We sell drain and sewer inspection equipment from a catalogue to small drainage contractors and towns.
They need a tethered crawler robot that drives a camera through buried pipes too small or unsafe to enter.

1. Make 150 a year. We are a precision machine shop with an assembly bench. In the first year we can take on one casting die and one rubber mould. Two fitters work with hand tools and small presses.
2. Work in round pipes from 200 to 900 mm, with the camera within 30 mm of the pipe's centre.
3. Work 50 m under water (IP68), in grit and sewage.
4. Use our reel's tether: 6.5 mm, one twisted pair, 75 V at 1 A, ending in a plug with an M24 x 1.5 nut. Pull 580 N on it in the smallest pipe; the connection must carry that pull.
5. Travel at 20 m/min or more in the larger pipes.
6. Run for 5 hours on its own battery.
7. Send 1080p video with 10x optical zoom. Look at least 120 degrees to each side of straight ahead, and all round a joint in 12 seconds, turn after turn.
8. Give at least 2,000 lumens of light, and a scale in the picture for judging cracks.
9. Carry a 0.5 kg instrument at the camera.
10. Weigh no more than 35 kg, for two people to carry. It goes down and comes up a 600 mm manhole on a hook, ready to drive; each lifting point takes twice its weight.
11. If the link is lost, stop by itself and hold the camera up. A 512 Hz receiver in the street must still find it.
12. Let the user change it from one pipe size to another without opening any sealed space.

# The design

**What the pipes dictate**

The smallest pipe fixes the body and the largest fixes the reach. A 250 mm wheel can't enter a 200 mm pipe. A 120 mm wheel can, but at the same shaft speed it travels half as far. So each hub carries a permanent 120 mm rubber tread, and 250 mm tyres bolt on outside it, one or two to a hub.

On bare hubs in a 200 mm pipe, the treads' outer edges stand 53 mm from the middle, which puts the axles 25 mm below the pipe's centre. The belly, 53 mm below the axles, then clears the pipe by about 6 mm. The hubs step inward outside the tread, so their metal clears it by 2.6 mm.

Depth sets the pressure at 0.5 MPa. The weight is budgeted at 29.3 kg, and each lifting point is sized for 660 N.

**A camera that stays level and central**

The camera has two seats. In pipes under about 235 mm the arm and its base come off, and it clamps to the nose, 18 mm above the axles. Otherwise it rides on the arm, which is 255 mm long.

A single swinging arm would tip the camera's turning axis with it. In a 900 mm pipe on double tyres the arm stands at about 54 degrees, so the view would no longer turn about the pipe's centreline. Two side links beside the arm make a parallelogram and keep that axis level. It rises from 72 to 326 mm above the axles between 0 and 85 degrees.

Bare hubs serve up to about 470 mm, single tyres to 575 mm and double tyres above that. The worst place is a pipe of about 235 mm, where either seat leaves the camera 27 mm off centre.

**Keeping water out of turning wheels**

A shaft through a lip seal at each wheel is simple, but it puts four moving pressure seals in grit. I drive the wheels through magnetic couplings instead. A stainless barrier can, sealed to the hull by one static O-ring, stands between an inner and an outer magnet ring. Its wall is 1 mm thick and sees 0.5 × 37 / 1 = 18.5 MPa of hoop stress. The rings stand 2.5 mm apart, with the wall between them. The hub outside is filled with grease behind a dirt seal and a cap.

**Two motors in a narrow hull**

The hull is 120 mm wide between the wheels. The 42 mm gearmotors are 131 mm long, so they can't lie across it. They lie lengthwise, one a side. Each turns an 8 mm shaft through a 1:1 spur pair, and two 14-tooth bevel pinions on that shaft drive 42-tooth wheels. Both pinions sit behind their axles, so both wheels turn the same way.

A side gives 2.7 × 3 × 0.93 = 7.5 N m rated and 18 N m at the 5.6 A limit. If one wheel takes all 18 N m, the bevel teeth carry 18 / 0.0225 = 800 N, or roughly 280 MPa at the root, against a yield of at least 650 for quenched and tempered 42CrMo4. The shaft sees 66 MPa of shear before the effect of its pin holes, which has still to be worked out. The couplings should slip at about 22 N m, above what the motor gives; that is an estimate to test.

A tubular hull with an end cap would need one short seal. But the ends are only 42 mm wide between the cans, and the drive unit is 101 mm wide. So two halves in 6061 aluminium meet on a lengthwise seam, with a 1.5 mm O-ring and nine M4 screws. At depth the water presses them together with about 20 kN. The relief valve opens at 0.3 bar, so inner pressure can't load the screws much.

**Lifting, and giving way**

Head, carrier and instrument weigh about 3.4 kg at 255 mm, and arm and links about 2 kg at half that. With cables I take 11.5 N m for the folded arm.

A 22 mm gearmotor drives a 26:1 worm set. Held to 0.6 A, it gives 1.36 × 26 × 0.45 to 0.62 = 16 to 22 N m. A tolerance ring in the worm wheel slips at 25 to 32 N m, so an arm that strikes the pipe folds before the teeth reach their 40 N m peak. At 32 N m the worm thrusts with 32 / 0.0195 = 1.6 kN, which two angular contact bearings take. An inclinometer in the arm reads the angle behind the clutch.

The worm's 5 degree lead should hold the arm at rest, but at its best running efficiency it isn't strictly self-locking, and vibration could let the arm sink. So the gearmotor ends in a spring-applied brake, which closes when the power goes. It holds 1 N m at the gearmotor's shaft, where the folded arm would press with 11.5 / 26 = 0.44 N m even if the worm had no friction.

**The head**

The barrel turns without end on a hollow spindle, on two 25 mm bore bearings, with an eight-way slip ring inside. The camera housing tilts 140 degrees each way between two cheeks. Both axes use the same micro gearmotor and a 4:1 gear pair: 0.14 × 4 × 0.9 = 0.5 N m at 37 degrees a second. Tolerance rings slip at 0.8 N m. With 0.5 kg on the bezel, the instrument's centre may stand about 60 mm ahead of it before the motor runs short, less whatever the seals' drag takes.

The bought zoom block looks through sapphire. Two lasers 49 mm apart put the scale in the picture. Six LEDs surround the lens, and more sit in a lamp on the carrier.

**What 150 a year allows**

Most pieces are milled or turned, and several flat ones are laser cut. Aluminium serves for housings, stainless steel for lifting points, clamps, links and pins. Milled pockets therefore follow cutter radii, and the paired shaft seats in the drive's plate and blocks are bored in one set-up.

Only the rim halves reach casting numbers: 16 × 150 = 2,400 a year, all from one die. They have draft and even walls, and two identical halves screw together. The rubber mould goes to the treads, cured directly onto their hubs. Motors, worm set, bevel gears, bearings, seals, tyres, battery, modem and connectors are bought.

**Leads, assembly and service**

Every lead leaves through the right half, so the left is a lid. The tether ends in a hinged socket at the tail, and a 3 mm lead loops from there to a gland. Two deck sockets with different pole counts feed the camera and the lamp, so their plugs can't be swapped. The camera's and the lamp's cables loop over the wrist axis, where no stroke pulls on them.

The drive unit is built on the bench with its motors plugged in, and laid into the right half over the battery. The other leads are plugged in from the open side, and the left half closes it. Barriers, hubs, tail and arm follow, then the leak-tested head and the tyres. The relief valve is also the hull's vacuum test port. A change of pipe size undoes only outside screws and potted connectors.

**Check against the brief**

- Tooling: met, with one die and one mould. Volume: not shown until the hours of machining and of the two fitters are worked out for 150 crawlers.
- Pipes and centring: met by geometry, 27 mm at worst. The 2.6 mm under the hubs is little in a fouled or oval pipe.
- 50 m depth, grit and sewage: to be tested. The hull's floor sees about 160 MPa at its thinnest corner, against a yield of about 276, and five lip seals turn under pressure in lift, pan and tilt.
- Reel's tether: met. The tail socket has the M24 × 1.5 thread for its nut and two poles for its pair, and charging at 21.6 V × 2.5 A = 54 W stays under the 75 W that it brings.
- Pull of 580 N: missed. At the current limit the small treads get 36 / 0.06 = 600 N, but even the full 29.3 kg press down with only 287 N, and tyres and arm are off there, so grip gives out first. On tyres the motors give 288 N. Even 35 kg would press with only 343 N. A powered brace against the pipe's crown would add grip but also rolling drag, for which the motors have only 600 - 580 = 20 N to spare. So I must ask the buyer: are a brace and stronger drives worth their cost, or will less pull do? The tether's hinge carries 580 N: each of its two pins takes 290 N at 3.3 mm, about 100 MPa at the 4.6 mm neck, against a yield of 205.
- Speed: to be tested. On their crowns the tyres give 29.3 rpm × 0.785 m = 23 m/min, but in a 575 mm pipe double tyres ride on their shoulders, at about 110 mm radius, which leaves 20. Bare hubs give 11.
- Five hours: missed with both lights full. 19.2 V × 6 Ah = 115 Wh allows 23 W on average. Lights, zoom block and modem take about 21.5 W before it drives. Dimmed lights or the reel's supply only bridge the gap: the battery must grow to five hours of the load measured while driving. Its bay is full, so that takes a longer hull or cells that store more for their size.
- Video and view: 1080p, 10x and 140 degrees each way are met. A full turn takes 9.7 s at nominal speed; to be tested against the seal's drag at depth.
- Light and scale: the scale is met. The LEDs take 16.5 W, which should give about 2,400 lumens; to be tested behind their windows. Below 235 mm it is missed: the lamp comes off with the arm, and the head's six LEDs take 6.7 of the 16.5 W and give about 970. A frame on the bare deck must carry a second lamp and a beacon, fed from the lamp's deck socket; its room in the pipe, and the shadow that the head throws ahead of it, have to be worked out.
- Instrument of 0.5 kg: to be tested. The lift carries it, but pan and tilt depend on the 60 mm limit above and the seals' drag. It must bring its own clamp for the bezel.
- Mass: to be tested. The budget is 29.3 kg, but a tally of the pieces comes nearer 32.7 kg. That is under 35 by less than a tenth, so the first unit must be weighed. The larger battery and whatever has to grow round it must share the 2.3 kg that are left.
- Lifting: met. At 660 N the post's neck sees about 130 MPa and its foot, at the deck, about 150, against a yield of 205. At 35 kg the load would be 687 N and the foot would see about 156 MPa, which still holds. The rear eye then loads its two M4 screws with up to about 1.4 kN each, or 79 MPa in double shear, against a shear yield of about 118.
- Manhole: to be tested. Square to its length the crawler fits a 500 mm circle, but it hangs 18 to 30 degrees off plumb and needs steering.
- Lost link: missed below 235 mm, where the beacon comes off with the arm, until the deck frame brings one; to be tested above. The drives lose power, the lift's brake closes and the 512 Hz beacon stays on its own latch.
- Change of size: met, but work without the arm still needs the deck frame: its plug closes the lamp's socket, and it must also seal over the lift motor's contacts, which the arm base leaves bare. The camera's deck socket needs a sealed M12 screw cap, which isn't in the model yet. The price of the sealed hull is that a worn battery means taking off the left half.

**Frame, cap and battery to come**

The model that follows has no deck frame, socket cap or larger battery yet. All three hold up its release, and so does the buyer's answer on the pull.

design.py (build123d, millimetres) builds the pieces and their assembly, and ends with product, the parts list, where each made piece names the folder of its shop programs. Its other words: bodies: what moves as one, the first standing still; joins: how the copies of a body hold; joints: a tree, each at 0 in the pose drawn; stops: copies that meet at the end of a range; loops: pins that close a linkage; couples: gears, screws, belts and cables; rolls: how it runs on the floor; cables: drawn only; order: each copy with the way it comes from, and how far; show: about six seconds of the product at work; along: threaded on before the wire is fixed; yearly: how many are made in a year; spec: the ratings, loads, sizes and flows of such a product; drives: what moves each axis; tools: tool points with their payload. Part 1 of 4:

FILE: design.py
"""Tethered pipe inspection crawler: eight tyres, magnetic wheel drives, lift arm, pan and tilt camera."""
import math

from build123d import *


# ---------------------------------------------------------------- axes
AXLE_Z, WHEELBASE = 125, 300
LIFT_PIVOT, LINK_PIVOT = (257, 111), (214, 87)  # y behind the front axle, z above it
ARM_LENGTH, RAISED, LIFT_MAX = 255, 70, 85
CAMERA_DROP, CAMERA_REACH = 15, 193  # from the links' front pivot to the pan axis and to the tilt axis
TILT_MAX, SWIVEL_MAX = 140, 95

# ---------------------------------------------------------------- hull, about the middle of the front axle
NOSE_Y, TAIL_Y, HULL_TOP, HULL_BOTTOM, HULL_END_X = -42, 360, 69, -45, 21
BELLY_Y, BELLY_X, DECK_X = (61, 239), 60, 35
BELLY_BREAK = 0.5  # round the belly's ends, where a hand carries it
NOSE_BLEND, SHOULDER_SLOT_X = 3, 49
SHOULDER_SLOT = [(BELLY_Y[1] + 5, 33), (205, 33, 6), (188, 44), (BELLY_Y[1] + 5, 44)]
BELLY_BOTTOM = -53
HULL_SIDE = [(NOSE_Y, -27, 4), (-26, HULL_BOTTOM, 4), (BELLY_Y[0] - 16, HULL_BOTTOM, 12), (BELLY_Y[0], BELLY_BOTTOM), (BELLY_Y[1], BELLY_BOTTOM), (BELLY_Y[1] + 16, HULL_BOTTOM, 12),
             (TAIL_Y, HULL_BOTTOM, 6), (TAIL_Y, HULL_TOP, 6), (-30, HULL_TOP, 4), (NOSE_Y, 62, 4)]
BELLY = [(0, BELLY_BOTTOM), (BELLY_X - 8, BELLY_BOTTOM), (BELLY_X, BELLY_BOTTOM + 8), (BELLY_X, 25), (DECK_X, 60), (DECK_X, HULL_TOP), (0, HULL_TOP)]
BAY_Y, BAY_FLOOR, BAY_R, WIDE_BAY_END, BATTERY_BAY_END = (64, 236), BELLY_BOTTOM + 6, 8.5, 208, 224
BAY_STEPS = [(27, 63), (34, 52), (41, 44.5), (45, 39), (51, 29)]  # depth from the seam and ceiling
LOFT_Y, LOFT_Z, LOFT_X = (-14, 338), (30, 53), 15  # module pockets over the axles
TUNNEL_X, TUNNEL_Z = 17, 7.5  # way for the drive shafts, open into the barriers' seats
SEAM_SEAL = [(-39, -42, 39), (17, -42, 10), (42, -22, 8), (65, BAY_FLOOR - 3, 10), (235, BAY_FLOOR - 3, 10), (258, -22, 8), (283, -42, 10), (318, -42, 10),
             (357, -18, 8), (357, 56, 14), (242, 56, 5), (234, 66, 6), (66, 66, 6), (58, 56, 5), (-39, 56, 20)]
CORD, GROOVE_W, GROOVE_D = 1.5, 2.1, 1.15  # large static O-rings
FINE_CORD, FINE_W, FINE_D = 1, 1.5, 0.8  # small static O-rings
POST_Y, POST_HEIGHT, POST_HEAD = 15, 24, 12
POST_NECK, POST_ROOT = 6.2, 9.6
EYE_Y, EYE_Z, EYE_D, EYE_BORE = 344, HULL_TOP + 17, 32, 20
SEAM_BOLT_Z, FOOT_DEPTH, FOOT_WIDTH = 63, 10, 6  # the feet of post and eye hang on hull screws in the seam
HULL_SCREWS = [(-22, 62), *[(y, SEAM_BOLT_Z) for y in (POST_Y, 42, 258, EYE_Y - 6, EYE_Y + 6)], (42, -37), (258, -37), (351, -36)]
HULL_SCREW_SEAT = 12
NOSE_Z, CLAMP_X, CLAMP_Y = 18, 13.5, 37.5  # the camera seat, on nose and carrier
SEAT_D, SEAT_LIP_D, SEAT_LIP, CLAMP_T, CLAMP_SEAT = 55, 62, 2.5, 6, 2.8
CLAMP_RELIEF, SEAT_PIN_X = 0.3, 15
LOCATOR_L, LOCATOR_DEPTH, LOCATOR_HOLE = 10, 5.5, 4.1  # 4 mm dowels of the camera seats and the cradle, and the holes that slip over them
# Every lead leaves the hull through the right half, so the left half is a plain lid
CONTACT, CONTACT_D, CONTACT_NECK, SOCKET_HEAD, PLUG_BODY = (-8.5, 16), 10, 8, 4.5, 6  # the camera seat's contacts
SOCKET_FLANGE, SOCKET_SCREWS = (30, 17, 3), [(11, 0), (-11, 0)]  # of the carrier's socket
DECK_SOCKETS = [(-11, 324), (-11, 304)]  # camera; lamp, beacon and arm sensor
TAIL_PORT_Z, LIFT_PORT = 46.5, (-10, 77)
RELIEF_X, GLAND_X = 10.5, -14.5  # the tether's gland stands further out, so that its lead passes the raised plug

# ---------------------------------------------------------------- wheel drives
SHAFT_X, SHAFT_D, SHAFT_Y, LEAD_IN = 10.5, 8, (20, 352.5), 0.8
BEVEL_M, BEVEL_PINION, BEVEL_WHEEL, BEVEL_FACE, BEVEL_SHIFT = 1.25, 14, 42, 8, 0.3
BEVEL_BACK, BEVEL_BORE, BEVEL_BOLTS_R, PIN_Y, PIN_D = 27, 26, 20.5, 31, 2.5
DRIVE_M, DRIVE_TEETH, DRIVE_FACE, DRIVE_GEAR_L, DRIVE_PIN_Z = 1, 27, 7, 14.5, 11
MOTOR_ANGLE = 360 / BEVEL_PINION  # the motors stand this far out from straight above their shafts
MOTOR_X = SHAFT_X + DRIVE_M * DRIVE_TEETH * math.sin(math.radians(MOTOR_ANGLE))
MOTOR_Z = DRIVE_M * DRIVE_TEETH * math.cos(math.radians(MOTOR_ANGLE))
SIDE_PLAY, BLOCK_PLAY = 0.3, 0.1  # a side, so that the hull's halves close on each other and not on the drive unit
BLOCK_FIT, DOWEL_SLIP = 0.05, 4.05  # the room above, below, ahead of and behind each block; the hull's holes for the motor plate's 4 mm dowels
PLATE_BAY, CRADLE_BAY = BAY_STEPS[3][0], BAY_STEPS[4][0]
MOTOR_BOLTS_R, PLATE_Y, PLATE_T, PLATE_X, PLATE_FOOT, DOWEL_Z = 16, 212, 7, PLATE_BAY - SIDE_PLAY, -11, (-4, 22)
BLOCK_Y, BLOCK_L, FRONT_BLOCK_L, BLOCK_X, BLOCK_Z, NEEDLE_L = 41.5, 12, 32, 18, 14, 10
REAR_BLOCKS_Y = (WHEELBASE - BLOCK_Y - BLOCK_L, WHEELBASE + BLOCK_Y)  # one on each side of the rear pinions
NEEDLES_Y = [BLOCK_Y + 1 + k * NEEDLE_L for k in range(3)] + [y + 1 for y in REAR_BLOCKS_Y]
CRADLE_Y, CRADLE_T, CRADLE_X, CRADLE_PIN_Z, BOARD_Z, BOARD_SCREW_X = 123, 8, CRADLE_BAY - SIDE_PLAY, 3, 48, 5
MAIN_BOARD, MAIN_BOARD_Y, BOARD_T, LED_BOARD_T = (52, 128), 160, 1.6, 1
BATTERY, BATTERY_Y, PAD_T = (99, 147, 34), 142, 1.5  # six 32700 cells, three by two, with board and wrap

# ---------------------------------------------------------------- wheels, z outward from the mid-plane
CAN_BORE, CAN_SEAT, CAN_D, CAN_START, CAN_END, CAN_SEAL = 72, 75, 74, 17, 57.5, 77
CAN_RIM, CAN_BOSS_R, STUB_END = CAN_END + 3, 26.5, 75.2
FLANGE_D, FLANGE_Z, FLANGE_BOLTS_R, FLANGE_ANGLES = 104, 25, 44, (35, 145, 215, 325)
FLANGE_FLATS, SPINDLE_THREAD, STUB_TAP_END = (-2 * NOSE_Y, 88), (CAN_END + 4.2, CAN_END + 11.8), CAN_END + 13
MAGNET_Z, INNER_MAGNET, OUTER_MAGNET, YOKE_D = (40.5, 56.5), (62.6, 70.6), (75.6, 83.6), 90
ROTOR_BEARINGS, ROTOR_FLOOR, HUB_BEARING_Z = (22, 47), 30.5, 65.5
HUB_Z, DRUM_D, HUB_BOLTS_R = (26, 75), 116, 33
HUB_NECK, HUB_NOSE, HUB_SHOULDER = 94, 76, 67  # stepped to clear a 200 mm pipe
HUB_SEAL, HUB_TRACK, HUB_WALL, HUB_TAP = (78, 95, 4), 77.5, CAN_RIM + 0.5, 10
BIG_BEARING_Z = HUB_Z[0] + HUB_SEAL[2]
TREAD_D, TREAD_BORE, TREAD_END, TREAD_RIBS = 120, 104, 53, 36
TYRE_X, TYRE_D, TYRE_CROWN, TYRE_ROWS, KNOB, KNOB_ANGLE = (112, 191), 2 * AXLE_Z, 40, 32, 4, 8.9
BEAD_D, BEAD_Z, RIM_WEB, RIM_RING, RIM_BOLTS_R, RIM_SCREWS_R, VALVE_R, VALVE_TIP = 152, 25, 3, 6.5, 48, 65, 68, 37
SPACER_FLANGE, ADAPTER_FLOOR, BEAD_GRIP, RIM_POCKET, RIM_GATE_X = 6, 5.5, 0.75, 3.5, BEAD_D / 2 + 5.2

# ---------------------------------------------------------------- tail
SWIVEL, TAIL_PLATE, TAIL_BOLTS_X, TAIL_BOLTS_Z = (388, 10), 8, 13, (-22, 29)
SOCKET_D, SOCKET_X, SOCKET_END, SOCKET_GLAND = 30, 12.7, 32, 23

# ---------------------------------------------------------------- lift
BASE_X, BASE_TOP, BASE_END, TOWER_X, FOOT_T, BASE_CHAMFER = 27, 105, 286, 22, 6, 1.5
BASE_SIDE = [(0, HULL_TOP), (0, 81), (14, 93), (42, BASE_TOP), (BASE_END, BASE_TOP), (BASE_END, HULL_TOP)]
BASE_THREAD_Y, BASE_THREAD_SEAT = POST_Y + 16, 98.5
BASE_SCREWS = [(s * 31, y) for s in (1, -1) for y in (80, 190)]
WORM_M, WORM_D, WORM_TEETH, WORM_L, WORM_FACE = 1.5, 17, 26, 22, 14  # 28 between centres, lead angle 5 degrees
WORM_Z = LIFT_PIVOT[1] - (WORM_D + WORM_M * WORM_TEETH) / 2
LIFT_MOTOR_Y, WORM_BORE, WORM_SPAN, WORM_CAP_X, MOTOR_BORE_END = 216, 24, 16, 17, LIFT_PORT[1] - 4
WORM_SHIM, SLEEVE_SCREW_Y, SLEEVE_SCREW_SEAT, SHAFT_HEX, STUD_THREAD, STUD_TAP = 0.5, 231, 21.5, 13, 9.7, 10.8
LIFT_CLUTCH = (20, 22, 14)  # tolerance ring: shaft, bore, width
TOWER_R, LIFT_STOP, LIFT_JOURNAL = 28, LIFT_MAX + 2, 14.98
TOWER_BORE, CAP_Z, CAP_BOLTS_R, CAP_ANGLES = 43.5, (8, 25), 24.75, (-20, 60, 120, 200)
ARM_X, ARM_T, ARM_EDGE, ARM_BOLTS_R, ARM_FLANGE_X = 37, 6, 2, 11, 25.5
BEAM_Y, BEAM_Z, HOOD_Z = (-237, -17), (-3, 12), 30.5
BEAM_SCREWS = [(-24, 20), (-53, 4.5), (-144, 4.5), (-229, 4.5)]
COVER_Y, COVER_W, COVER_T, CABLE_X = (-234, -90), 29, 2, 31
WRIST_CABLE_X, BEACON_Y, BEACON_L, ARM_SENSOR, ARM_SENSOR_Y = 21, -220.5, 105, (12, 8, 11), -108.5
CLIP_X, CLIP_Y, CLIP_LOOP, LINK_RECESS_Y, LINK_RECESS_Z = 19, -62, (13, -4.5), 30 - ARM_LENGTH, 3.2
COVER_SCREWS = [(s * 10.5, -108 - 38 * k) for s in (1, -1) for k in range(4)]
LINK_X, LINK_T, LINK_EDGE, PIVOT_PLAY, PIN_JOURNAL = 44, 8.5, 1, 0.3, 6.3

# ---------------------------------------------------------------- carrier and lamp, about the links' front pivot
WRIST = (LIFT_PIVOT[0] - LINK_PIVOT[0], LIFT_PIVOT[1] - LINK_PIVOT[1])
CARRIER_Y, CARRIER_X, CARRIER_Z, CARRIER_ROOF = (-19, -11), LINK_X - PIVOT_PLAY, (-12, 32), 23
CARRIER_SCREWS = [(s * x, z) for s in (1, -1) for x, z in ((39, 27.5), (26.5, 27.5), (33, 9))]
LAMP_W, LAMP_H, LAMP_Y, LAMP_GLAND_Y = 94, 29, (-4, 30), 7
LAMP_Z = CARRIER_Z[1] + LAMP_H / 2
LAMP_BOLTS = [(s * 21, 21) for s in (1, -1)]
LAMP_BEZEL, LAMP_BEZEL_T, LAMP_ROOM, LAMP_FLOOR = (91, 27), 3, (75, 12.5), 5
LAMP_PORT, LAMP_PORT_X, LAMP_PORT_CHAMFER = (31, 11), 22, 1.5
LAMP_SCREWS = [(x, s * 10.6) for s in (1, -1) for x in (-26.5, -9, 9, 26.5)] + [(-42.5, 0), (42.5, 0)]

# ---------------------------------------------------------------- camera head: y from the tilt axis, z of round pieces from the seat
SEAT_Y = CAMERA_REACH + CARRIER_Y[0]
BARREL_D, BARREL_PILOT, BARREL_Y, BARREL_BOLTS_R, BARREL_ANGLES = 86, 70, 109, 38.75, (30, 150, 210, 330)
PAN_SEAL_Z, PAN_BEARINGS, PAN_FLOOR, PAN_GEAR_END, PAN_SCREW_SEAT = 22, (30, 46), 53, 64, 49
PAN_PLATE_Z, PAN_PLATE_T, HEAD_BOARD_Z, POSTS_R, POST_ANGLES = 68, 1.5, 75.5, 26, (45, 180, 315)
PAN_PILOT, PAN_SKIRT, ROTOR_LUG = 63, 2, (2, 6.5)
HEAD_M, HEAD_PINION, HEAD_GEAR, PINION_L = 0.5, 20, 80, 4.5
HEAD_CENTRES = HEAD_M * (HEAD_PINION + HEAD_GEAR) / 2
PAN_CLUTCH, TILT_CLUTCH = (20, 21, 8), (7, 8, 4)  # tolerance rings: shaft, bore, width
CONTACT_ANGLE, TEST_PORT_Z, PAN_TRACK = math.degrees(math.atan2(CONTACT[1], CONTACT[0])), 13, 27.5
KEY_WAY_R, KEY_WAY_D = math.hypot(CLAMP_X, CLAMP_Y), 4.2  # a long hexagon key reaches each clamp screw through the barrel, panned to it
FORK_GAP, SCOOP_R, CHEEK_Y, CHEEK_TOP, TONGUE_Y, TONGUE_Z, TIP_Y = 29.5, 52.5, (-22, 100), 39.5, -46, 33, -54
CHEEK_X, CHEEK_SCREWS, CHEEK_SEAT, WIRE_PORT = 30, [(22, 62), (-22, 62)], 32.5, (6, 82)
STRIP_SCREWS, STRIP_X, STRIP_T = (93, 50, -16.5), 15, 3
CHANNEL_X, CHANNEL_W, TRUNNION_HEAD, POCKET_END = 8.1, 5, 20, 18.5
STRIP_SEAL = [(12.4, -12.2, 4.5), (12.4, 87.6, 5.5), (0.4, 87.6, 5.5), (0.4, 78, 4), (3.8, 72, 4), (3.8, 20.4, 4), (-11, 20.4, 4.5), (-11, -12.2, 4.5)]  # inside the cover's screws
CHEEK_DOWELS, WIRE_PORT_D, WIRE_BORE, TRUNNION_D, TRUNNION_FLATS = [(14, 62), (-14, 62)], 7.5, 5.5, 12, 18
DOWEL_SLOT, DOWEL_DEPTH = (3.6, 3), 4.5
TRUNNION_SEAL, TRUNNION_PRESS, TILT_MAGNET, TILT_SENSOR, TILT_SENSOR_Y = 13.5, 0.04, (17, 24, 5), (9, 6, 2.5), 14
GASKET_T, GASKET_D, GASKET_RECESS, STOP_R, STOP_ANGLE, STOP_DEPTH = 1.5, 56, 1.2, 15, TILT_MAX + 3, 3.5
TIP_SCREWS, TIP_SEAT = [(12, -30), (-12, -30)], 36.5
TILT_X, TILT_Z, TILT_R, FACE_Y = 38, 29, 46, -23
TILT_ROOM, TILT_FLOOR, TILT_MOTOR_Z, TILT_GEAR_Z, TILT_BEARING_Z = (58, 44, 10), 20, 11, (17, 21.5), 22.8
BRACKET_SCREWS, BRACKET_T, TRUNNION_Z = [(20, 6), (-20, 6)], 2.5, 33.5
TILT_BEARING, TILT_SEAL, TILT_SPRING = (8, 12, 2.5), (10, 14, 3), 0.7
FACE_T, FACE_SEAT, LED_FLOOR, ZOOM_SCREW_X, LIGHT_GUIDE = 12, 3, 8, 19, (4, 5.5)
WINDOW_D, WINDOW_T, WINDOW_PLAY, WINDOW_SEAL = 30, 2.5, 0.1, 25.4
LENS_SEAL, LENS_CORD, LENS_GROOVE_W, LENS_GROOVE_D = 24.6, 2, 2.7, 1.5
FACE_HOLES, FACE_HOLE_SEAT = [(s * 31, -12) for s in (1, -1)], 8
FACE_SCREWS = [(sx * 29, sy * 24) for sx in (1, -1) for sy in (1, -1)]
BEZEL_D, BEZEL_FLATS, BEZEL_T, BEZEL_SEAT, BEZEL_BOLTS_R = 58, 57, 6.5, 3, 26.3
BEZEL_ANGLES = [a + k for a in (20, 65, 115, 160) for k in (0, 180)]
LED_R, LED_ANGLES, LASER_X, PORT_DEPTH, LED_RING = 19.5, range(30, 360, 60), 24.5, 3, (32, 46.5)

# ---------------------------------------------------------------- standard sizes
PITCH = {1.6: 0.35, 2: 0.4, 2.5: 0.45, 3: 0.5, 4: 0.7, 5: 0.8, 6: 1, 8: 1.25}
CLEAR = {1.6: 1.8, 2: 2.4, 2.5: 2.9, 3: 3.4, 4: 4.5, 5: 5.5, 6: 6.6}
CAP_HEAD = {1.6: (3, 1.5), 2: (3.8, 1.5), 2.5: (4.5, 2), 3: (5.5, 2.5), 4: (7, 3), 5: (8.5, 4), 6: (10, 5)}  # ISO 4762: head, key
BUTTON_HEAD = {3: (5.7, 1.65, 2), 4: (7.6, 2.2, 2.5), 5: (9.5, 2.75, 3), 6: (10.5, 3.3, 4)}  # ISO 7380: head, height, key
SUNK_HEAD = 2.24  # ISO 10642, times the thread
TIGHT = 0.01  # N7 and k5 seats of pressed rings
UP, DOWN, REAR, FRONT, LEFT, RIGHT = (0, 0, 1), (0, 0, -1), (0, 1, 0), (0, -1, 0), (1, 0, 0), (-1, 0, 0)
ON_FLOOR = (Align.CENTER, Align.CENTER, Align.MIN)
HOLES = []  # the hole table of the piece that is being built


# ================================================================ features
def polar(r, angle):
    return r * math.cos(math.radians(angle)), r * math.sin(math.radians(angle))


def circle_of(r, angles, z=0):
    return [(*polar(r, a), z) for a in angles]


def xz(y):
    """The plane across the crawler at y; it faces the front."""
    return Plane.XZ.offset(-y)


def yz(x):
    return Plane.YZ.offset(x)


def outline(corners, plane=Plane.XY):
    """A polygon on a plane; a third number rounds that corner."""
    with BuildSketch() as sketch:
        Polygon(*[c[:2] for c in corners], align=None)
        for c in corners:
            if len(c) > 2 and c[2]:
                fillet(sketch.vertices().sort_by_distance((*c[:2], 0))[0], c[2])
    face = sketch.face()
    return plane * (face if face.normal_at().Z > 0 else -face)


def window(u, v, r=0, plane=Plane.XY):
    return outline([(u[0], v[0], r), (u[1], v[0], r), (u[1], v[1], r), (u[0], v[1], r)], plane)


def both_sides(half):
    """An outline from its right half."""
    return half + [(-c[0], *c[1:]) for c in reversed(half)]


def turn(profile, mode=Mode.ADD, plane=Plane.XY):
    """Revolves (radius, z) corners about the plane's z axis."""
    revolve(plane * outline(profile, Plane.XZ), Axis(plane.origin, plane.z_dir), mode=mode)


def band(path, width):
    """The face of a seal groove along a closed path."""
    inner, outer = sorted((Face(path.offset_2d(s * width / 2)) for s in (1, -1)), key=lambda f: f.area)
    return Face(outer.outer_wire(), [inner.outer_wire()])


def hole(kind, places, way, profile, **sizes):
    cutter = Solid.revolve(outline(profile, Plane.XZ), 360, Axis.Z)
    add([Plane(at, z_dir=way) * cutter for at in places], mode=Mode.SUBTRACT)
    HOLES.extend(dict(kind=kind, at=tuple(at), way=tuple(way), **sizes) for at in places)


def drill(places, way, d, depth, point=False, angle=140):
    """Drilled holes; a blind one ends in the drill's point."""
    tip = point * d * round(0.5 / math.tan(math.radians(angle / 2)), 2)
    hole("drill", places, way, [(0, 0), (d / 2, 0), (d / 2, depth), (0, depth + tip)], d=d, depth=depth, blind=point)


def ream(places, way, d, depth, blind=False):
    """H7 holes; a blind one is drilled a little deeper."""
    end = [(d / 2 - 0.1, depth), (d / 2 - 0.1, depth + 1), (0, depth + 1 + 0.18 * d)] if blind else [(0, depth)]
    hole("ream", places, way, [(0, 0), (d / 2, 0), (d / 2, depth), *end], d=d, depth=depth, blind=blind)


def seat(places, way, d, depth):
    """Bored H7 seats with a flat floor."""
    hole("bore", places, way, [(0, 0), (d / 2, 0), (d / 2, depth), (0, depth)], d=d, depth=depth)


def spotface(places, way, d, depth):
    hole("flat", places, way, [(0, 0), (d / 2, 0), (d / 2, depth), (0, depth)], d=d, depth=depth)


def tap(places, way, d, depth, blind=True, pitch=None):
    pitch = pitch or PITCH[d]
    core, drilled = (d - pitch) / 2, depth + 2 * pitch
    end = [(core, depth), (core, drilled), (0, drilled + 0.36 * core)] if blind else [(0, depth)]
    hole("tap", places, way, [(0, 0), (d / 2, 0), (d / 2, depth), *end], d=d, depth=depth, blind=blind, pitch=pitch)


def sink(places, way, d):
    """A 90 degree countersink or lead-in, d across at the face."""
    hole("sink", places, way, [(0, 0), (d / 2, 0), (0, d / 2)], d=d, depth=d / 2)


def lead_in(places, way, d):
    """A 30 degree lead-in that eases an O-ring into a bore."""
    hole("lead", places, way, [(0, 0), (d / 2 + 0.7, 0), (d / 2, 0.7 * math.sqrt(3)), (0, 0.7 * math.sqrt(3))], d=d + 1.4, depth=0.7 * math.sqrt(3))


def sunk_hole(places, way, thread, depth):
    drill(places, way, CLEAR[thread], depth)
    sink(places, way, SUNK_HEAD * thread)


def slip_hole(places, way):
    """Goes over the free end of a locating dowel."""
    drill(places, way, LOCATOR_HOLE, LOCATOR_L - LOCATOR_DEPTH + 0.5, point=True)
    sink(places, way, LOCATOR_HOLE + LEAD_IN)


def keyseat(plane, length, width, depth):
    with BuildSketch(plane) as slot:
        SlotOverall(length, width)
    extrude(slot.sketch, -depth, mode=Mode.SUBTRACT)


def ring_groove(plane, bore, width, depth):
    """A face groove whose inner wall backs the O-ring against the water."""
    turn([(bore / 2, 0), (bore / 2 + width, 0), (bore / 2 + width, -depth), (bore / 2, -depth)], Mode.SUBTRACT, plane)


def hexagon(across, plane=Plane.XY):
    return plane * outline([polar(across / math.sqrt(3), angle) for angle in range(0, 360, 60)])


def spanner_flats(across, low, high):
    """Mills a hexagon on a round piece."""
    waste = Face(Wire.make_circle(across), [hexagon(across).outer_wire()])
    extrude(Plane.XY.offset(low) * waste, high - low, dir=UP, mode=Mode.SUBTRACT)


def involute(angle):
    return math.tan(angle) - angle


def half_tooth(r, module, teeth, backlash, shift=0):
    """Half the angle that a 20 degree involute tooth spans at radius r."""
    pitch_r, pressure = module * teeth / 2, math.radians(20)
    thick = math.pi * module / 2 + 2 * shift * module * math.tan(pressure) - backlash
    return thick / (2 * pitch_r) + involute(pressure) - involute(math.acos(min(1, pitch_r * math.cos(pressure) / r)))


def spur(module, teeth, backlash, plane=Plane.XY):
    """The face of a spur gear, with a tooth on its x axis."""
    root, tip = module * (teeth / 2 - 1.25), module * (teeth / 2 + 1)
    foot = max(root, module * teeth / 2 * math.cos(math.radians(20)))
    radii = (foot, (2 * foot + tip) / 3, tip)
    spans = [math.degrees(half_tooth(r, module, teeth, backlash)) for r in radii]
    edges = []
    for k in range(teeth):
        a, step = k * 360 / teeth, 360 / teeth
        rise, fall = ([polar(r, a + s * w) for r, w in zip(radii, spans)] for s in (-1, 1))
        following = polar(foot, a + step - spans[0])
        edges += [Edge.make_three_point_arc(*rise), Edge.make_three_point_arc(rise[2], polar(tip, a), fall[2]), Edge.make_three_point_arc(*fall[::-1]),
                  Edge.make_three_point_arc(fall[0], polar(root, a + step / 2), following) if foot > root + 0.2 * module else Edge.make_line(fall[0], following)]
    return plane * Face(Wire(edges))


def bevel_teeth(teeth, mate, shift, rows):
    """The toothed cone of a straight bevel gear: apex at the origin, a tooth on the x axis."""
    cone, reach = math.atan(teeth / mate), BEVEL_M * math.hypot(teeth, mate) / 2
    virtual, corners = teeth / math.cos(cone), []
    heights = [BEVEL_M * (shift - 1.25 + 2.3 * k / rows) for k in range(rows + 1)]
    for k in range(teeth):
        for s, flank in ((-1, heights), (1, heights[::-1])):
            for h in flank:
                span = half_tooth(BEVEL_M * virtual / 2 + h, BEVEL_M, virtual, 0.1, shift) / math.cos(cone)
                corners.append(polar(math.tan(cone + math.atan(h / reach)), k * 360 / teeth + s * math.degrees(span)))
    ends = [Wire.make_polygon([(x * z, y * z, z) for x, y in corners]) for z in (0.4 * reach * math.cos(cone), 1.5 * reach * math.cos(cone))]
    return Solid.make_loft(ends, ruled=True)


def bevel_corner(teeth, mate, height, inward=0):
    """(radius, z) of a point so high over the pitch cone, at the teeth's large end or so far inward."""
    cone, reach = math.atan(teeth / mate), BEVEL_M * math.hypot(teeth, mate) / 2
    k = 1 - inward / reach
    return k * (reach * math.sin(cone) + height * math.cos(cone)), k * (reach * math.cos(cone) - height * math.sin(cone))


# ================================================================ hull
def nose_edge(x):
    """The nose's upper edge; the line turns away from the hull at both ends."""
    with BuildLine() as edge:
        FilletPolyline(*[(x, y, z) for y, z, *_ in ((NOSE_Y - 8, 36), (NOSE_Y, 48), HULL_SIDE[-1], HULL_SIDE[-2], (4, HULL_TOP), (16, HULL_TOP + 8))], radius=HULL_SIDE[-1][2])
    return edge.wire()


def nose_blend(s):
    path, r = nose_edge(s * (HULL_END_X + 0.02)), NOSE_BLEND
    outward = (path % 0).cross(Vector(RIGHT))
    corner = outline([(0.02, 0, r), (0.02, -r - 0.5), (1, -r - 0.5), (1, 1), (-r - 0.5, 1), (-r - 0.5, 0)], Plane(path @ 0, outward, outward.cross(Vector(s, 0, 0))))
    with BuildPart() as blend:
        sweep(corner, path)
    return blend.part


def hull_half(s):
    """The half on the side s of the seam: +1 is the crawler's left."""
    out, inward = (s, 0, 0), (-s, 0, 0)
    with BuildPart() as belly:
        extrude(outline([(s * x, z) for x, z in BELLY], xz(BELLY_Y[1])), BELLY_Y[1] - BELLY_Y[0])
        chamfer(belly.edges().filter_by(Axis.Y, reverse=True).filter_by(lambda edge: s * edge.center().X > 1), BELLY_BREAK)
    with BuildPart() as half:
        extrude(outline(HULL_SIDE, yz(0)), s * HULL_END_X)
        add(nose_blend(s), mode=Mode.SUBTRACT)
        add(belly.part)
        extrude(outline(SHOULDER_SLOT, yz(s * SHOULDER_SLOT_X)), BELLY_X, dir=out, mode=Mode.SUBTRACT)
        for depth, ceiling in BAY_STEPS:
            end = WIDE_BAY_END if depth > PLATE_BAY else BAY_Y[1]
            extrude(window((BAY_Y[0], end), (BAY_FLOOR, ceiling), BAY_R, yz(0)), s * depth, mode=Mode.SUBTRACT)
        extrude(window((BAY_Y[0], BATTERY_BAY_END), (BAY_FLOOR, PLATE_FOOT + 3), BAY_R, yz(0)), s * BAY_STEPS[-1][0], mode=Mode.SUBTRACT)
        extrude(window(LOFT_Y, LOFT_Z, 4.5, yz(0)), s * LOFT_X, mode=Mode.SUBTRACT)
        extrude(window((0, WHEELBASE + BLOCK_Y + 1), (-TUNNEL_Z, TUNNEL_Z), 0, yz(0)), s * TUNNEL_X, mode=Mode.SUBTRACT)
        extrude(front_block_side(0, BLOCK_Y), BLOCK_X, dir=out, mode=Mode.SUBTRACT)
        for y in REAR_BLOCKS_Y:
            extrude(window((y - BLOCK_FIT, y + BLOCK_L + BLOCK_FIT), (-BLOCK_Z, BLOCK_Z), 3.2, yz(0)), s * BLOCK_X, mode=Mode.SUBTRACT)
        for axle in (0, WHEELBASE):
            extrude(window((axle + BLOCK_Y - 1.5, axle + BLOCK_Y + 5), (-6, 6), 2.2, yz(0)), s * BLOCK_X, mode=Mode.SUBTRACT)  # thrust washer
            face = [(s * HULL_END_X, axle, 0)]
            spotface(face, inward, CAN_BORE, HULL_END_X)
            seat(face, inward, CAN_SEAT, HULL_END_X - CAN_START + 0.3)
            ring_groove(Plane(face[0], z_dir=out), CAN_SEAL, GROOVE_W, GROOVE_D)  # the barrier's flange closes on it
            tap([(s * HULL_END_X, axle + y, z) for y, z, _ in circle_of(FLANGE_BOLTS_R, FLANGE_ANGLES)], inward, 4, 9)
        for y, reach in ((POST_Y, 5.1), (EYE_Y, 11.1)):
            extrude(window((y - reach, y + reach), (HULL_TOP - FOOT_DEPTH - 0.5, HULL_TOP + 5), 2.2, yz(0)), s * (FOOT_WIDTH / 2 + 0.05), mode=Mode.SUBTRACT)
        dowels = [(s * PLATE_BAY, PLATE_Y + PLATE_T / 2, z) for z in DOWEL_Z]
        ream(dowels, out, DOWEL_SLIP, 6.5, blind=True)
        sink(dowels, out, DOWEL_SLIP + LEAD_IN)
        slip_hole([(s * CRADLE_BAY, CRADLE_Y + CRADLE_T / 2, CRADLE_PIN_Z)], out)
        if s < 0:
            extrude(band(seam_path(), GROOVE_W), GROOVE_D, dir=out, mode=Mode.SUBTRACT)
            tap([(0, y, z) for y, z in HULL_SCREWS], out, 4, 14.5)
            nose = [(CONTACT[0], NOSE_Y, NOSE_Z + CONTACT[1])]
            drill(nose, REAR, CONTACT_NECK + 0.1, LOFT_Y[0] - NOSE_Y + 4)
            drill(nose, REAR, CONTACT_D + 0.1, SOCKET_HEAD, point=True, angle=118)
            drill([(*LIFT_PORT, HULL_TOP)], DOWN, CONTACT_NECK + 0.1, HULL_TOP - BAY_STEPS[0][1])
            drill([(*LIFT_PORT, HULL_TOP)], DOWN, CONTACT_D + 0.1, SOCKET_HEAD, point=True, angle=118)
            tap([(x, y, HULL_TOP) for x, y in DECK_SOCKETS], DOWN, 12, 9, pitch=1)
            drill([(x, y, HULL_TOP) for x, y in DECK_SOCKETS], DOWN, 7.5, HULL_TOP - LOFT_Z[1])
        else:
            drill([(0, y, z) for y, z in HULL_SCREWS], out, CLEAR[4], HULL_END_X)
            spotface([(HULL_END_X, y, z) for y, z in HULL_SCREWS], inward, 7.5, HULL_END_X - HULL_SCREW_SEAT)
            ream([(SEAT_PIN_X, NOSE_Y, NOSE_Z)], REAR, 4, LOCATOR_DEPTH, blind=True)
        port = [(RELIEF_X if s > 0 else GLAND_X, TAIL_Y, TAIL_PORT_Z)]  # relief valve on the left, tether gland on the right
        tap(port, FRONT, 8, 8, pitch=1)
        drill(port, FRONT, 7, TAIL_Y - LOFT_Y[1] + 3, point=s < 0, angle=118)
        tap([(x, y, HULL_TOP) for x, y in BASE_SCREWS if x * s > 0], DOWN, 4, 9)
        tap([(s * CLAMP_X, NOSE_Y, NOSE_Z + k * CLAMP_Y) for k in (1, -1)], REAR, 3, 6.5)
        tap([(s * TAIL_BOLTS_X, TAIL_Y, z) for z in TAIL_BOLTS_Z], FRONT, 5, 13.5)
    return half.part


def seam_path():
    return outline(SEAM_SEAL, yz(0)).outer_wire()


def make_hull_left():
    return hull_half(1)


def make_hull_right():
    return hull_half(-1)


def make_camera_clamp():
    """A toe clamp, about the middle of the camera seat: it stands on its heel and on the lip."""
    with BuildPart() as clamp:
        extrude(window((-18, 18), (18, CLAMP_Y + 5), 2), CLAMP_T)
        Cylinder(SEAT_D / 2 + 0.1, CLAMP_T, align=ON_FLOOR, mode=Mode.SUBTRACT)
        Cylinder(SEAT_LIP_D / 2 + 0.2, SEAT_LIP, align=ON_FLOOR, mode=Mode.SUBTRACT)
        extrude(window((-20, 20), (0, CLAMP_Y + 3)), CLAMP_RELIEF, mode=Mode.SUBTRACT)
        for s in (1, -1):
            keyseat(Plane((s * CLAMP_X, CLAMP_Y - 2, CLAMP_T), (0, 1, 0), UP), 10.4, 6.4, CLAMP_T - CLAMP_SEAT)
        keyseat(Plane((0, CLAMP_Y - 1.5, CLAMP_T)), 18, 7, 1.5)
        drill([(s * 6, CLAMP_Y - 1.5, CLAMP_T - 1.5) for s in (1, -1)], DOWN, 2.5, CLAMP_T - 1.5)
        drill([(s * CLAMP_X, CLAMP_Y, CLAMP_SEAT) for s in (1, -1)], DOWN, CLEAR[3], CLAMP_SEAT)
    return clamp.part


def contact_groove():
    """For the O-ring that closes round the camera seat's contacts."""
    ring_groove(Plane((*CONTACT, 0), z_dir=DOWN), CONTACT_D + 2, FINE_W, FINE_D)


def make_nose_cap():
    with BuildPart() as cap:
        Cylinder(SEAT_LIP_D / 2, SEAT_LIP, align=ON_FLOOR)
        Cylinder(SEAT_D / 2, CLAMP_T, align=ON_FLOOR)
        Box(2 * HULL_END_X - 1, 80, 20, mode=Mode.INTERSECT)
        spotface([(SEAT_PIN_X, 0, 0)], UP, LOCATOR_HOLE, LOCATOR_L - LOCATOR_DEPTH + 0.3)
        sink([(SEAT_PIN_X, 0, 0)], UP, LOCATOR_HOLE + LEAD_IN)
        contact_groove()
    return cap.part


def make_lifting_post():
    """The front lifting point: a forked claw slides under its head. The crawler hangs on it 60 to 72 degrees nose up, so the neck tapers with the bending: 130 MPa in a jerk of 2 g."""
    neck, root, head = POST_NECK / 2, POST_ROOT / 2, POST_HEAD / 2
    with BuildPart() as post:
        turn([(0, -FOOT_DEPTH), (4, -FOOT_DEPTH), (5, 1 - FOOT_DEPTH), (5, 0), (head, 0), (head, 2), (root, 2, 1), (neck, POST_HEIGHT - 4, 1), (head, POST_HEIGHT - 4), (head, POST_HEIGHT, 2.5), (0, POST_HEIGHT)])
        for s in (1, -1):
            extrude(window((s * FOOT_WIDTH / 2, s * 8), (-8, 8)), -FOOT_DEPTH, mode=Mode.SUBTRACT)
        drill([(FOOT_WIDTH / 2, 0, SEAM_BOLT_Z - HULL_TOP)], RIGHT, CLEAR[4], FOOT_WIDTH)
    return post.part


def make_lifting_eye():
    """The rear lifting point, clear of the folded arm: the crawler goes down a manhole nose first on a hook in it."""
    foot = HULL_TOP - FOOT_DEPTH - EYE_Z
    with BuildPart() as eye:
        Cylinder(EYE_D / 2, FOOT_WIDTH, align=ON_FLOOR)
        extrude(window((-11, 11), (foot, 0), 2.5), FOOT_WIDTH)
        drill([(0, 0, FOOT_WIDTH)], DOWN, EYE_BORE, FOOT_WIDTH)
        drill([(y - EYE_Y, z - EYE_Z, FOOT_WIDTH) for y, z in HULL_SCREWS[4:6]], DOWN, CLEAR[4], FOOT_WIDTH)
    return eye.part


# ================================================================ drive unit
def motor_bolts(s):
    return [(s * (MOTOR_X + x), MOTOR_Z + z) for x, z, _ in circle_of(MOTOR_BOLTS_R, [45 - MOTOR_ANGLE + 90 * k for k in range(4)])]


def make_motor_plate():
    with BuildPart() as plate:
        extrude(outline(both_sides([(PLATE_X, PLATE_FOOT, 2), (PLATE_X, 28, 2), (30, BOARD_Z, 2)]), xz(0)), -PLATE_T)
        for s in (1, -1):
            seat([(s * MOTOR_X, 0, MOTOR_Z)], REAR, 25.05, PLATE_T)
            spotface([(s * SHAFT_X, 0, 0)], REAR, 13, PLATE_T)
            seat([(s * SHAFT_X, 0, 0)], REAR, 16 - TIGHT, 5)
            sunk_hole([(x, PLATE_T, z) for x, z in motor_bolts(s)], FRONT, 4, PLATE_T)
            ream([(s * PLATE_X, PLATE_T / 2, z) for z in DOWEL_Z], (-s, 0, 0), 4, 6, blind=True)
            tap([(s * BOARD_SCREW_X, PLATE_T / 2, BOARD_Z)], DOWN, 3, 7.5)
    return plate.part


def make_motor_cradle():
    """Carries the motors' tails and the main board, and shuts the battery in with the motor plate's foot, 7.5 under the shafts."""
    with BuildPart() as cradle:
        extrude(outline(both_sides([(CRADLE_X, PLATE_FOOT, 2), (CRADLE_X, 14), (PLATE_X, 28), (41, 37.5), (33.5, 44.5), (29, BOARD_Z)]), xz(0)), -CRADLE_T)
        extrude(window((-17, 17), (PLATE_FOOT - 6, 5.5), 4, xz(0)), -CRADLE_T, mode=Mode.SUBTRACT)
        for s in (1, -1):
            spotface([(s * MOTOR_X, 0, MOTOR_Z)], REAR, 42, CRADLE_T)
            ream([(s * CRADLE_X, CRADLE_T / 2, CRADLE_PIN_Z)], (-s, 0, 0), 4, LOCATOR_DEPTH, blind=True)
            tap([(s * BOARD_SCREW_X, CRADLE_T / 2, BOARD_Z)], DOWN, 3, 7.5)
        extrude(window((-6, 6), (MOTOR_Z - 10, MOTOR_Z + 9), 3, xz(0)), -CRADLE_T, mode=Mode.SUBTRACT)
        extrude(window((-14, 14), (0, MOTOR_Z), 0, xz(0)), -CRADLE_T, mode=Mode.SUBTRACT)
    return cradle.part


def needle_seats(length):
    shafts = [(s * SHAFT_X, 0, 0) for s in (1, -1)]
    drill(shafts, REAR, 10, length)
    seat(shafts, REAR, 12 - 3 * TIGHT, length - 1)  # R6, for drawn cups in light alloy
    sink(shafts, REAR, 12.6)


def make_bearing_block():
    with BuildPart() as block:
        extrude(window((0, BLOCK_L), (BLOCK_FIT - BLOCK_Z, BLOCK_Z - BLOCK_FIT), 3.5, yz(0)), BLOCK_X - BLOCK_PLAY, both=True)
        chamfer(block.edges().group_by(Axis.X)[0] + block.edges().group_by(Axis.X)[-1], LEAD_IN)
        needle_seats(BLOCK_L)
    return block.part


def front_block_side(play, y=0):
    """The block's head keys it in the hull against the pinions' thrust."""
    head, tail = BLOCK_Z - play, 10 - play
    upper = [(y - BLOCK_FIT + play, head, 3.3), (y + 10 - play, head, 4.2), (y + 14 - play, tail, 4.2), (y + FRONT_BLOCK_L, tail, 1)]
    return outline(upper + [(u, -v, r) for u, v, r in reversed(upper)], yz(0))


def make_front_block():
    """Long, because the front pinions overhang it."""
    with BuildPart() as block:
        extrude(front_block_side(BLOCK_FIT), BLOCK_X - BLOCK_PLAY, both=True)
        chamfer(block.edges().group_by(Axis.X)[0] + block.edges().group_by(Axis.X)[-1], LEAD_IN)
        needle_seats(FRONT_BLOCK_L)
    return block.part


GEAR_Y = PLATE_Y + PLATE_T + 0.5
GEAR_PINS_Y = (GEAR_Y + DRIVE_PIN_Z, GEAR_Y + DRIVE_GEAR_L - DRIVE_PIN_Z)  # the right gears are turned round, to pass the left ones


def drive_shaft_blank(stock=0):
    r, (front, rear) = SHAFT_D / 2, SHAFT_Y
    with BuildPart() as blank:
        turn([(0, front), (r - LEAD_IN, front), (r + stock, front + LEAD_IN + stock), (r + stock, rear - LEAD_IN - stock), (r - LEAD_IN, rear), (0, rear)])
    return blank.part


def make_drive_shaft():
    """z is the distance behind the front axle. It is drilled for either side while soft, then case-hardened and ground for the needles."""
    blank = drive_shaft_blank()
    with BuildPart() as shaft:
        add(blank)
        drill([(SHAFT_D / 2, 0, y) for y in (PIN_Y, *GEAR_PINS_Y, WHEELBASE + PIN_Y)], RIGHT, PIN_D, SHAFT_D)
    return shaft.part


def make_drive_gear():
    with BuildPart() as gear:
        extrude(spur(DRIVE_M, DRIVE_TEETH, 0.08), DRIVE_FACE)
        turn([(0, 0), (8, 0), (8, DRIVE_FACE), (6, DRIVE_FACE, 0.8), (6, DRIVE_GEAR_L - 0.4), (5.6, DRIVE_GEAR_L), (0, DRIVE_GEAR_L)])
        ream([(0, 0, DRIVE_GEAR_L)], DOWN, SHAFT_D + 0.01, DRIVE_GEAR_L)
        drill([(6, 0, DRIVE_PIN_Z)], RIGHT, PIN_D, 12)
    return gear.part


def make_bevel_pinion():
    """Stock gear, about its apex."""
    tip, root = BEVEL_M * (1 + BEVEL_SHIFT), BEVEL_M * (BEVEL_SHIFT - 1.35)
    at = lambda *where: bevel_corner(BEVEL_PINION, BEVEL_WHEEL, *where)
    with BuildPart() as pinion:
        turn([(0, at(root, BEVEL_FACE)[1]), at(root, BEVEL_FACE), at(tip, BEVEL_FACE), at(tip), at(root), (0, at(root)[1])])
        add(bevel_teeth(BEVEL_PINION, BEVEL_WHEEL, BEVEL_SHIFT, 5), mode=Mode.INTERSECT)
        turn([(0, 26), (7, 26), (7, 34.5), (5.5, 34.5), (5.5, BLOCK_Y - 1), (0, BLOCK_Y - 1)])
        Cylinder(SHAFT_D / 2, 100, mode=Mode.SUBTRACT)
        drill([(8, 0, PIN_Y)], RIGHT, PIN_D, 16)
    return pinion.part


def make_bevel_wheel():
    """Stock gear, about its apex."""
    tip, root, back = BEVEL_M * (1 - BEVEL_SHIFT), -BEVEL_M * (BEVEL_SHIFT + 1.6), BEVEL_BACK - SHAFT_X
    at = lambda *where: bevel_corner(BEVEL_WHEEL, BEVEL_PINION, *where)
    with BuildPart() as wheel:
        turn([at(root, BEVEL_FACE), at(tip, BEVEL_FACE), at(tip), at(root)])
        add(bevel_teeth(BEVEL_WHEEL, BEVEL_PINION, -BEVEL_SHIFT, 2), mode=Mode.INTERSECT)
        rim, toe = at(root + 0.2), at(root + 0.2, BEVEL_FACE + 0.3)
        turn([(BEVEL_BORE / 2, toe[1]), toe, (rim[0] + 0.4, rim[1] + 0.15), (rim[0] + 0.4, back), (BEVEL_BORE / 2, back)])
        spotface(circle_of(BEVEL_BOLTS_R, (0, 120, 240), back), DOWN, 4, 5.5)
    return wheel.part


def make_battery_pad():
    with BuildPart() as pad:
        extrude(window((2 - BATTERY[0] / 2, BATTERY[0] / 2 - 2), (2 - BATTERY[1] / 2, BATTERY[1] / 2 - 2), 5), PAD_T)
    return pad.part


# The motors are plugged in on the bench, at the front edge. All other plugs stand on the left, in the open while that half of the hull is off.
# Two plugs share a series and a pin count only where they share their pin-out: the two wheel motors, and the two camera seats
MAIN_PLUGS = {"left motor": (13, -54), "right motor": (-13, -54), "battery": (10.5, -10), "converter": (17, 49.5),  # side entry
              "lift motor": (17.5, 11), "leak probe": (6, 11), "modem": (17.5, 17), "modem ports": (14.5, 24), "nose camera": (15.5, 30.5), "camera": (15.5, 37), "lamp": (16.5, 43.5)}
MAIN_BOARD_HOLES = [(s * BOARD_SCREW_X, y - MAIN_BOARD_Y) for y in (CRADLE_Y + CRADLE_T / 2, PLATE_Y + PLATE_T / 2) for s in (1, -1)]


def make_main_board():
    with BuildPart() as board:
        Box(*MAIN_BOARD, BOARD_T, align=ON_FLOOR)
        drill([(x, y, 0) for x, y in MAIN_BOARD_HOLES], UP, 3.2, BOARD_T)
    return board.part


# ================================================================ wheel ends
CAN_BOSS = HUB_BEARING_Z - 2.5
BARRIER = [(0, CAN_END), (CAN_BORE / 2, CAN_END, 0.4), (CAN_BORE / 2, CAN_START), (CAN_SEAT / 2 - 0.5, CAN_START), (CAN_SEAT / 2 - 0.01, CAN_START + 1),
           (CAN_SEAT / 2 - 0.01, HULL_END_X), (FLANGE_D / 2, HULL_END_X), (FLANGE_D / 2, FLANGE_Z - 0.5), (FLANGE_D / 2 - 0.5, FLANGE_Z), (HUB_TRACK / 2, FLANGE_Z), (HUB_TRACK / 2, BIG_BEARING_Z - 0.3),
           (HUB_TRACK / 2 - 0.2, BIG_BEARING_Z), (CAN_SEAT / 2, BIG_BEARING_Z), (CAN_SEAT / 2, MAGNET_Z[0] - 0.5), (CAN_D / 2, MAGNET_Z[0] + 0.3), (CAN_D / 2, CAN_RIM - 0.5), (CAN_D / 2 - 0.5, CAN_RIM),
           (CAN_BOSS_R, CAN_RIM, 0.5), (CAN_BOSS_R, CAN_BOSS - 0.5), (CAN_BOSS_R - 0.5, CAN_BOSS), (10.5, CAN_BOSS), (10.5, HUB_BEARING_Z),
           (8.5, HUB_BEARING_Z), (8.5, HUB_BEARING_Z + 7), (8.1, HUB_BEARING_Z + 7), (8.1, HUB_BEARING_Z + 8.1), (8.5, HUB_BEARING_Z + 8.1), (8.5, STUB_END - 0.4), (8.1, STUB_END), (0, STUB_END)]


def barrier_blank():
    with BuildPart() as blank:
        turn(BARRIER)
        seat([(0, 0, CAN_END)], UP, 12, 2.5)
    return blank.part


def make_barrier():
    """The sealed can between the two magnet rings, with the wheel's stub axle."""
    blank = barrier_blank()
    with BuildPart() as can:
        add(blank)
        Box(*FLANGE_FLATS, 200, mode=Mode.INTERSECT)
        tap([(0, 0, CAN_END)], UP, 8, STUB_TAP_END - CAN_END)
        sunk_hole(circle_of(FLANGE_BOLTS_R, FLANGE_ANGLES, FLANGE_Z), DOWN, 4, FLANGE_Z - HULL_END_X)
    return can.part

def rotor_spindle_blank():
    first, shoulder, (relief, tip) = ROTOR_BEARINGS[0], ROTOR_BEARINGS[1] + 5, SPINDLE_THREAD
    with BuildPart() as blank:
        turn([(0, first - 2.8), (5.6, first - 2.8), (5.99, first - 2.4), (5.99, first - 1.1), (5.75, first - 1.1), (5.75, first), (5.99, first), (5.99, shoulder), (7.4, shoulder), (7.4, shoulder + 1),
              (10, shoulder + 1), (10, CAN_END), (5.98, CAN_END), (5.98, relief - 2.3), (5.7, relief - 2), (3.1, relief - 2), (3.1, relief), (4, relief), (4, tip - 0.8), (3.2, tip), (0, tip)])
    return blank.part


def make_rotor_spindle():
    """Its collar takes the bevel gear's tipping moment into the barrier's floor."""
    blank = rotor_spindle_blank()
    with BuildPart() as spindle:
        add(blank)
        spanner_flats(17, ROTOR_BEARINGS[1] + 5, CAN_END - 1.5)
    return spindle.part


def make_inner_rotor():
    first, second = ROTOR_BEARINGS
    r, end, race = INNER_MAGNET[0] / 2 - 0.04, MAGNET_Z[1], (21 - TIGHT) / 2
    with BuildPart() as rotor:
        turn([(10.8, first), (BEVEL_BORE / 2 - 0.4, first), (BEVEL_BORE / 2 - 0.01, first + 0.4), (BEVEL_BORE / 2 - 0.01, BEVEL_BACK), (r + 1, BEVEL_BACK), (r + 1, MAGNET_Z[0]), (r, MAGNET_Z[0]),
              (r, end - 0.5), (r - 0.5, end), (10.8, end), (race, end - 0.3), (race, second), (9, second), (9, first + 5), (race, first + 5), (race, first + 0.3)])
        turn([(12.8, ROTOR_FLOOR), (r - 3, ROTOR_FLOOR), (r - 3, end), (12.8, end)], Mode.SUBTRACT)
        drill(circle_of(BEVEL_BOLTS_R, (0, 120, 240), ROTOR_FLOOR), DOWN, CLEAR[4], ROTOR_FLOOR - BEVEL_BACK)
    return rotor.part


def make_outer_yoke():
    with BuildPart() as yoke:
        turn([(OUTER_MAGNET[1] / 2 + 0.04, MAGNET_Z[0]), (YOKE_D / 2 - 0.04, MAGNET_Z[0]), (YOKE_D / 2 - 0.04, MAGNET_Z[1] - 0.5), (YOKE_D / 2 - 0.5, MAGNET_Z[1]), (OUTER_MAGNET[1] / 2 + 0.04, MAGNET_Z[1])])
    return yoke.part


def make_wheel_hub():
    """Steps in beyond the tread, so that on bare hubs only the rubber meets a 200 mm pipe; the metal stays 3 clear.
    Its wall is closed and its threads are blind: seal and cap shut the magnets and both bearings in with their grease."""
    start, end = HUB_Z
    wall, large, small, neck, nose = HUB_BEARING_Z - 1.5, (95 - 3 * TIGHT) / 2, (30 - TIGHT) / 2, HUB_NECK / 2, HUB_NOSE / 2
    with BuildPart() as hub:
        turn([(48, start), (TREAD_BORE / 2, start), (TREAD_BORE / 2, TREAD_END), (neck + 1.5, TREAD_END), (neck + 1.5, MAGNET_Z[1] + 2), (neck, MAGNET_Z[1] + 5), (neck, HUB_SHOULDER - 2), (neck - 2, HUB_SHOULDER),
              (nose, HUB_SHOULDER), (nose, end - 0.6), (nose - 0.6, end), (15.5, end), (small, end - 0.5), (small, HUB_BEARING_Z), (13, HUB_BEARING_Z),
              (13, wall), (CAN_BOSS_R + 0.8, wall, 0.5), (CAN_BOSS_R + 0.8, HUB_WALL), (YOKE_D / 2 - 1.5, HUB_WALL, 0.8), (YOKE_D / 2 - 1.5, MAGNET_Z[1]), (YOKE_D / 2, MAGNET_Z[1]),
              (YOKE_D / 2, BIG_BEARING_Z + 10), (large, BIG_BEARING_Z + 10), (large, start + 0.8)])
        tap(circle_of(HUB_BOLTS_R, range(0, 360, 90), end), DOWN, 6, HUB_TAP)
    return hub.part


def make_tread():
    r = TREAD_D / 2
    with BuildPart() as tread:
        turn([(TREAD_BORE / 2, HUB_Z[0]), (r - 3, HUB_Z[0]), (r, HUB_Z[0] + 4), (r, TREAD_END), (TREAD_BORE / 2, TREAD_END)])
        with BuildSketch(Plane.XY.offset(HUB_Z[0])):
            with PolarLocations(r, TREAD_RIBS):
                RectangleRounded(3, 2.6, 0.6)
        extrude(amount=TREAD_END - HUB_Z[0], mode=Mode.SUBTRACT)
    return tread.part


def make_wheel_adapter():
    """The drum beside the small wheel: its skirt covers the hub's steps, it pilots on the hub's nose, and its floor keeps the hub's cap in."""
    start, end, r, skirt, pilot = HUB_Z[1], TYRE_X[0] - RIM_WEB, DRUM_D / 2, TREAD_END + 1, HUB_NOSE / 2 + 0.03
    with BuildPart() as adapter:
        turn([(13.2, start), (pilot, start), (pilot, start - 2), (pilot + 0.5, start - 2.5), (r - 2.5, start - 2.5, 1), (r - 2.5, skirt), (r, skirt), (r, end - 0.6), (r - 0.6, end), (13.2, end)])
        with BuildSketch(Plane.XY.offset(start + ADAPTER_FLOOR)):
            Circle(r - 3 - 6.5)
            with PolarLocations(RIM_BOLTS_R, 4, 45):
                Circle(6.5 + 6.5, mode=Mode.SUBTRACT)  # bosses for the wheel screws
            offset(amount=6.5)
        extrude(amount=end, mode=Mode.SUBTRACT)
        drill(circle_of(HUB_BOLTS_R, range(0, 360, 90), start + ADAPTER_FLOOR), DOWN, CLEAR[6], ADAPTER_FLOOR)
        tap(circle_of(RIM_BOLTS_R, range(45, 360, 90), end), DOWN, 6, 14.5)
    return adapter.part


def make_wheel_spacer():
    start, end, r = TYRE_X[0] + RIM_WEB, TYRE_X[1] - RIM_WEB, DRUM_D / 2
    with BuildPart() as spacer:
        turn([(38.5, start), (r - 0.6, start), (r, start + 0.6), (r, start + SPACER_FLANGE), (41, start + SPACER_FLANGE), (41, end - 9), (r, end - 9), (r, end - 0.6), (r - 0.6, end), (38.5, end)])
        drill(circle_of(RIM_BOLTS_R, range(45, 360, 90), start), UP, CLEAR[6], SPACER_FLANGE)
        drill(circle_of(RIM_BOLTS_R, range(45, 360, 90), end), DOWN, 12, 9)  # for the driver
        drill(circle_of(RIM_BOLTS_R + 1.5, [22.5 + 45 * k for k in range(8)], end), DOWN, 12, 9)  # lightening holes
        tap(circle_of(RIM_BOLTS_R, range(0, 360, 90), end), DOWN, 6, 9, blind=False)
    return spacer.part


RIM_SCREW_ANGLES = [22.5 + 90 * k for k in range(4)]


def rim_casting():
    """Die-cast: 1 degree of draft on the bead seat, 2 inside, 5 in the pockets."""
    bead, pilot = BEAD_D / 2, DRUM_D / 2 + 0.15
    with BuildPart() as stem_way:  # for the valve's stem
        extrude(window((RIM_SCREWS_R - 4, bead + 4), (-3.7, 3.7), 3), RIM_POCKET, taper=5)
        fillet(stem_way.edges().group_by(Axis.Z)[-1], 0.5)
    with BuildPart() as casting:
        turn([(41, 0), (bead - 0.45, 0), (bead, BEAD_Z, 0.8), (bead + 6, BEAD_Z), (bead + 6, BEAD_Z + 1.5), (bead + 5, BEAD_Z + 2.5), (bead - 2.2, BEAD_Z + 2.5, 2), (bead - 3, RIM_RING, 1),
              (pilot + 0.5, RIM_RING), (pilot, RIM_RING - 0.5), (pilot, RIM_WEB, 0.5), (41, RIM_WEB)])
        with BuildSketch():
            with PolarLocations(RIM_SCREWS_R + 1, 7, 45, 315):
                SlotOverall(35, 13, rotation=90)
        extrude(amount=RIM_POCKET, taper=5, mode=Mode.SUBTRACT)  # they keep the wall even
        fillet(casting.edges().filter_by_position(Axis.Z, RIM_POCKET, RIM_POCKET).filter_by(Plane.XY).filter_by(lambda edge: edge.length < 30), 1)
        add(stem_way.part, mode=Mode.SUBTRACT)
        extrude(window((-bead - 10, -RIM_GATE_X), (-20, 20)), BEAD_Z + 5, mode=Mode.SUBTRACT)  # the gate is trimmed off on this flat
    return casting.part


def make_rim_half():
    """Two of these, back to back, make a rim: the screws of one run into the threads of the other."""
    casting = rim_casting()
    with BuildPart() as rim:
        add(casting)
        drill(circle_of(RIM_BOLTS_R, range(45, 360, 90), RIM_WEB), DOWN, CLEAR[6], RIM_WEB)
        drill(circle_of(RIM_SCREWS_R, RIM_SCREW_ANGLES), UP, CLEAR[5], RIM_RING)
        tap(circle_of(RIM_SCREWS_R, [-a for a in RIM_SCREW_ANGLES]), UP, 5, RIM_RING, blind=False)
        drill([(VALVE_R, 0, 0)], UP, 8, RIM_RING)
    return rim.part
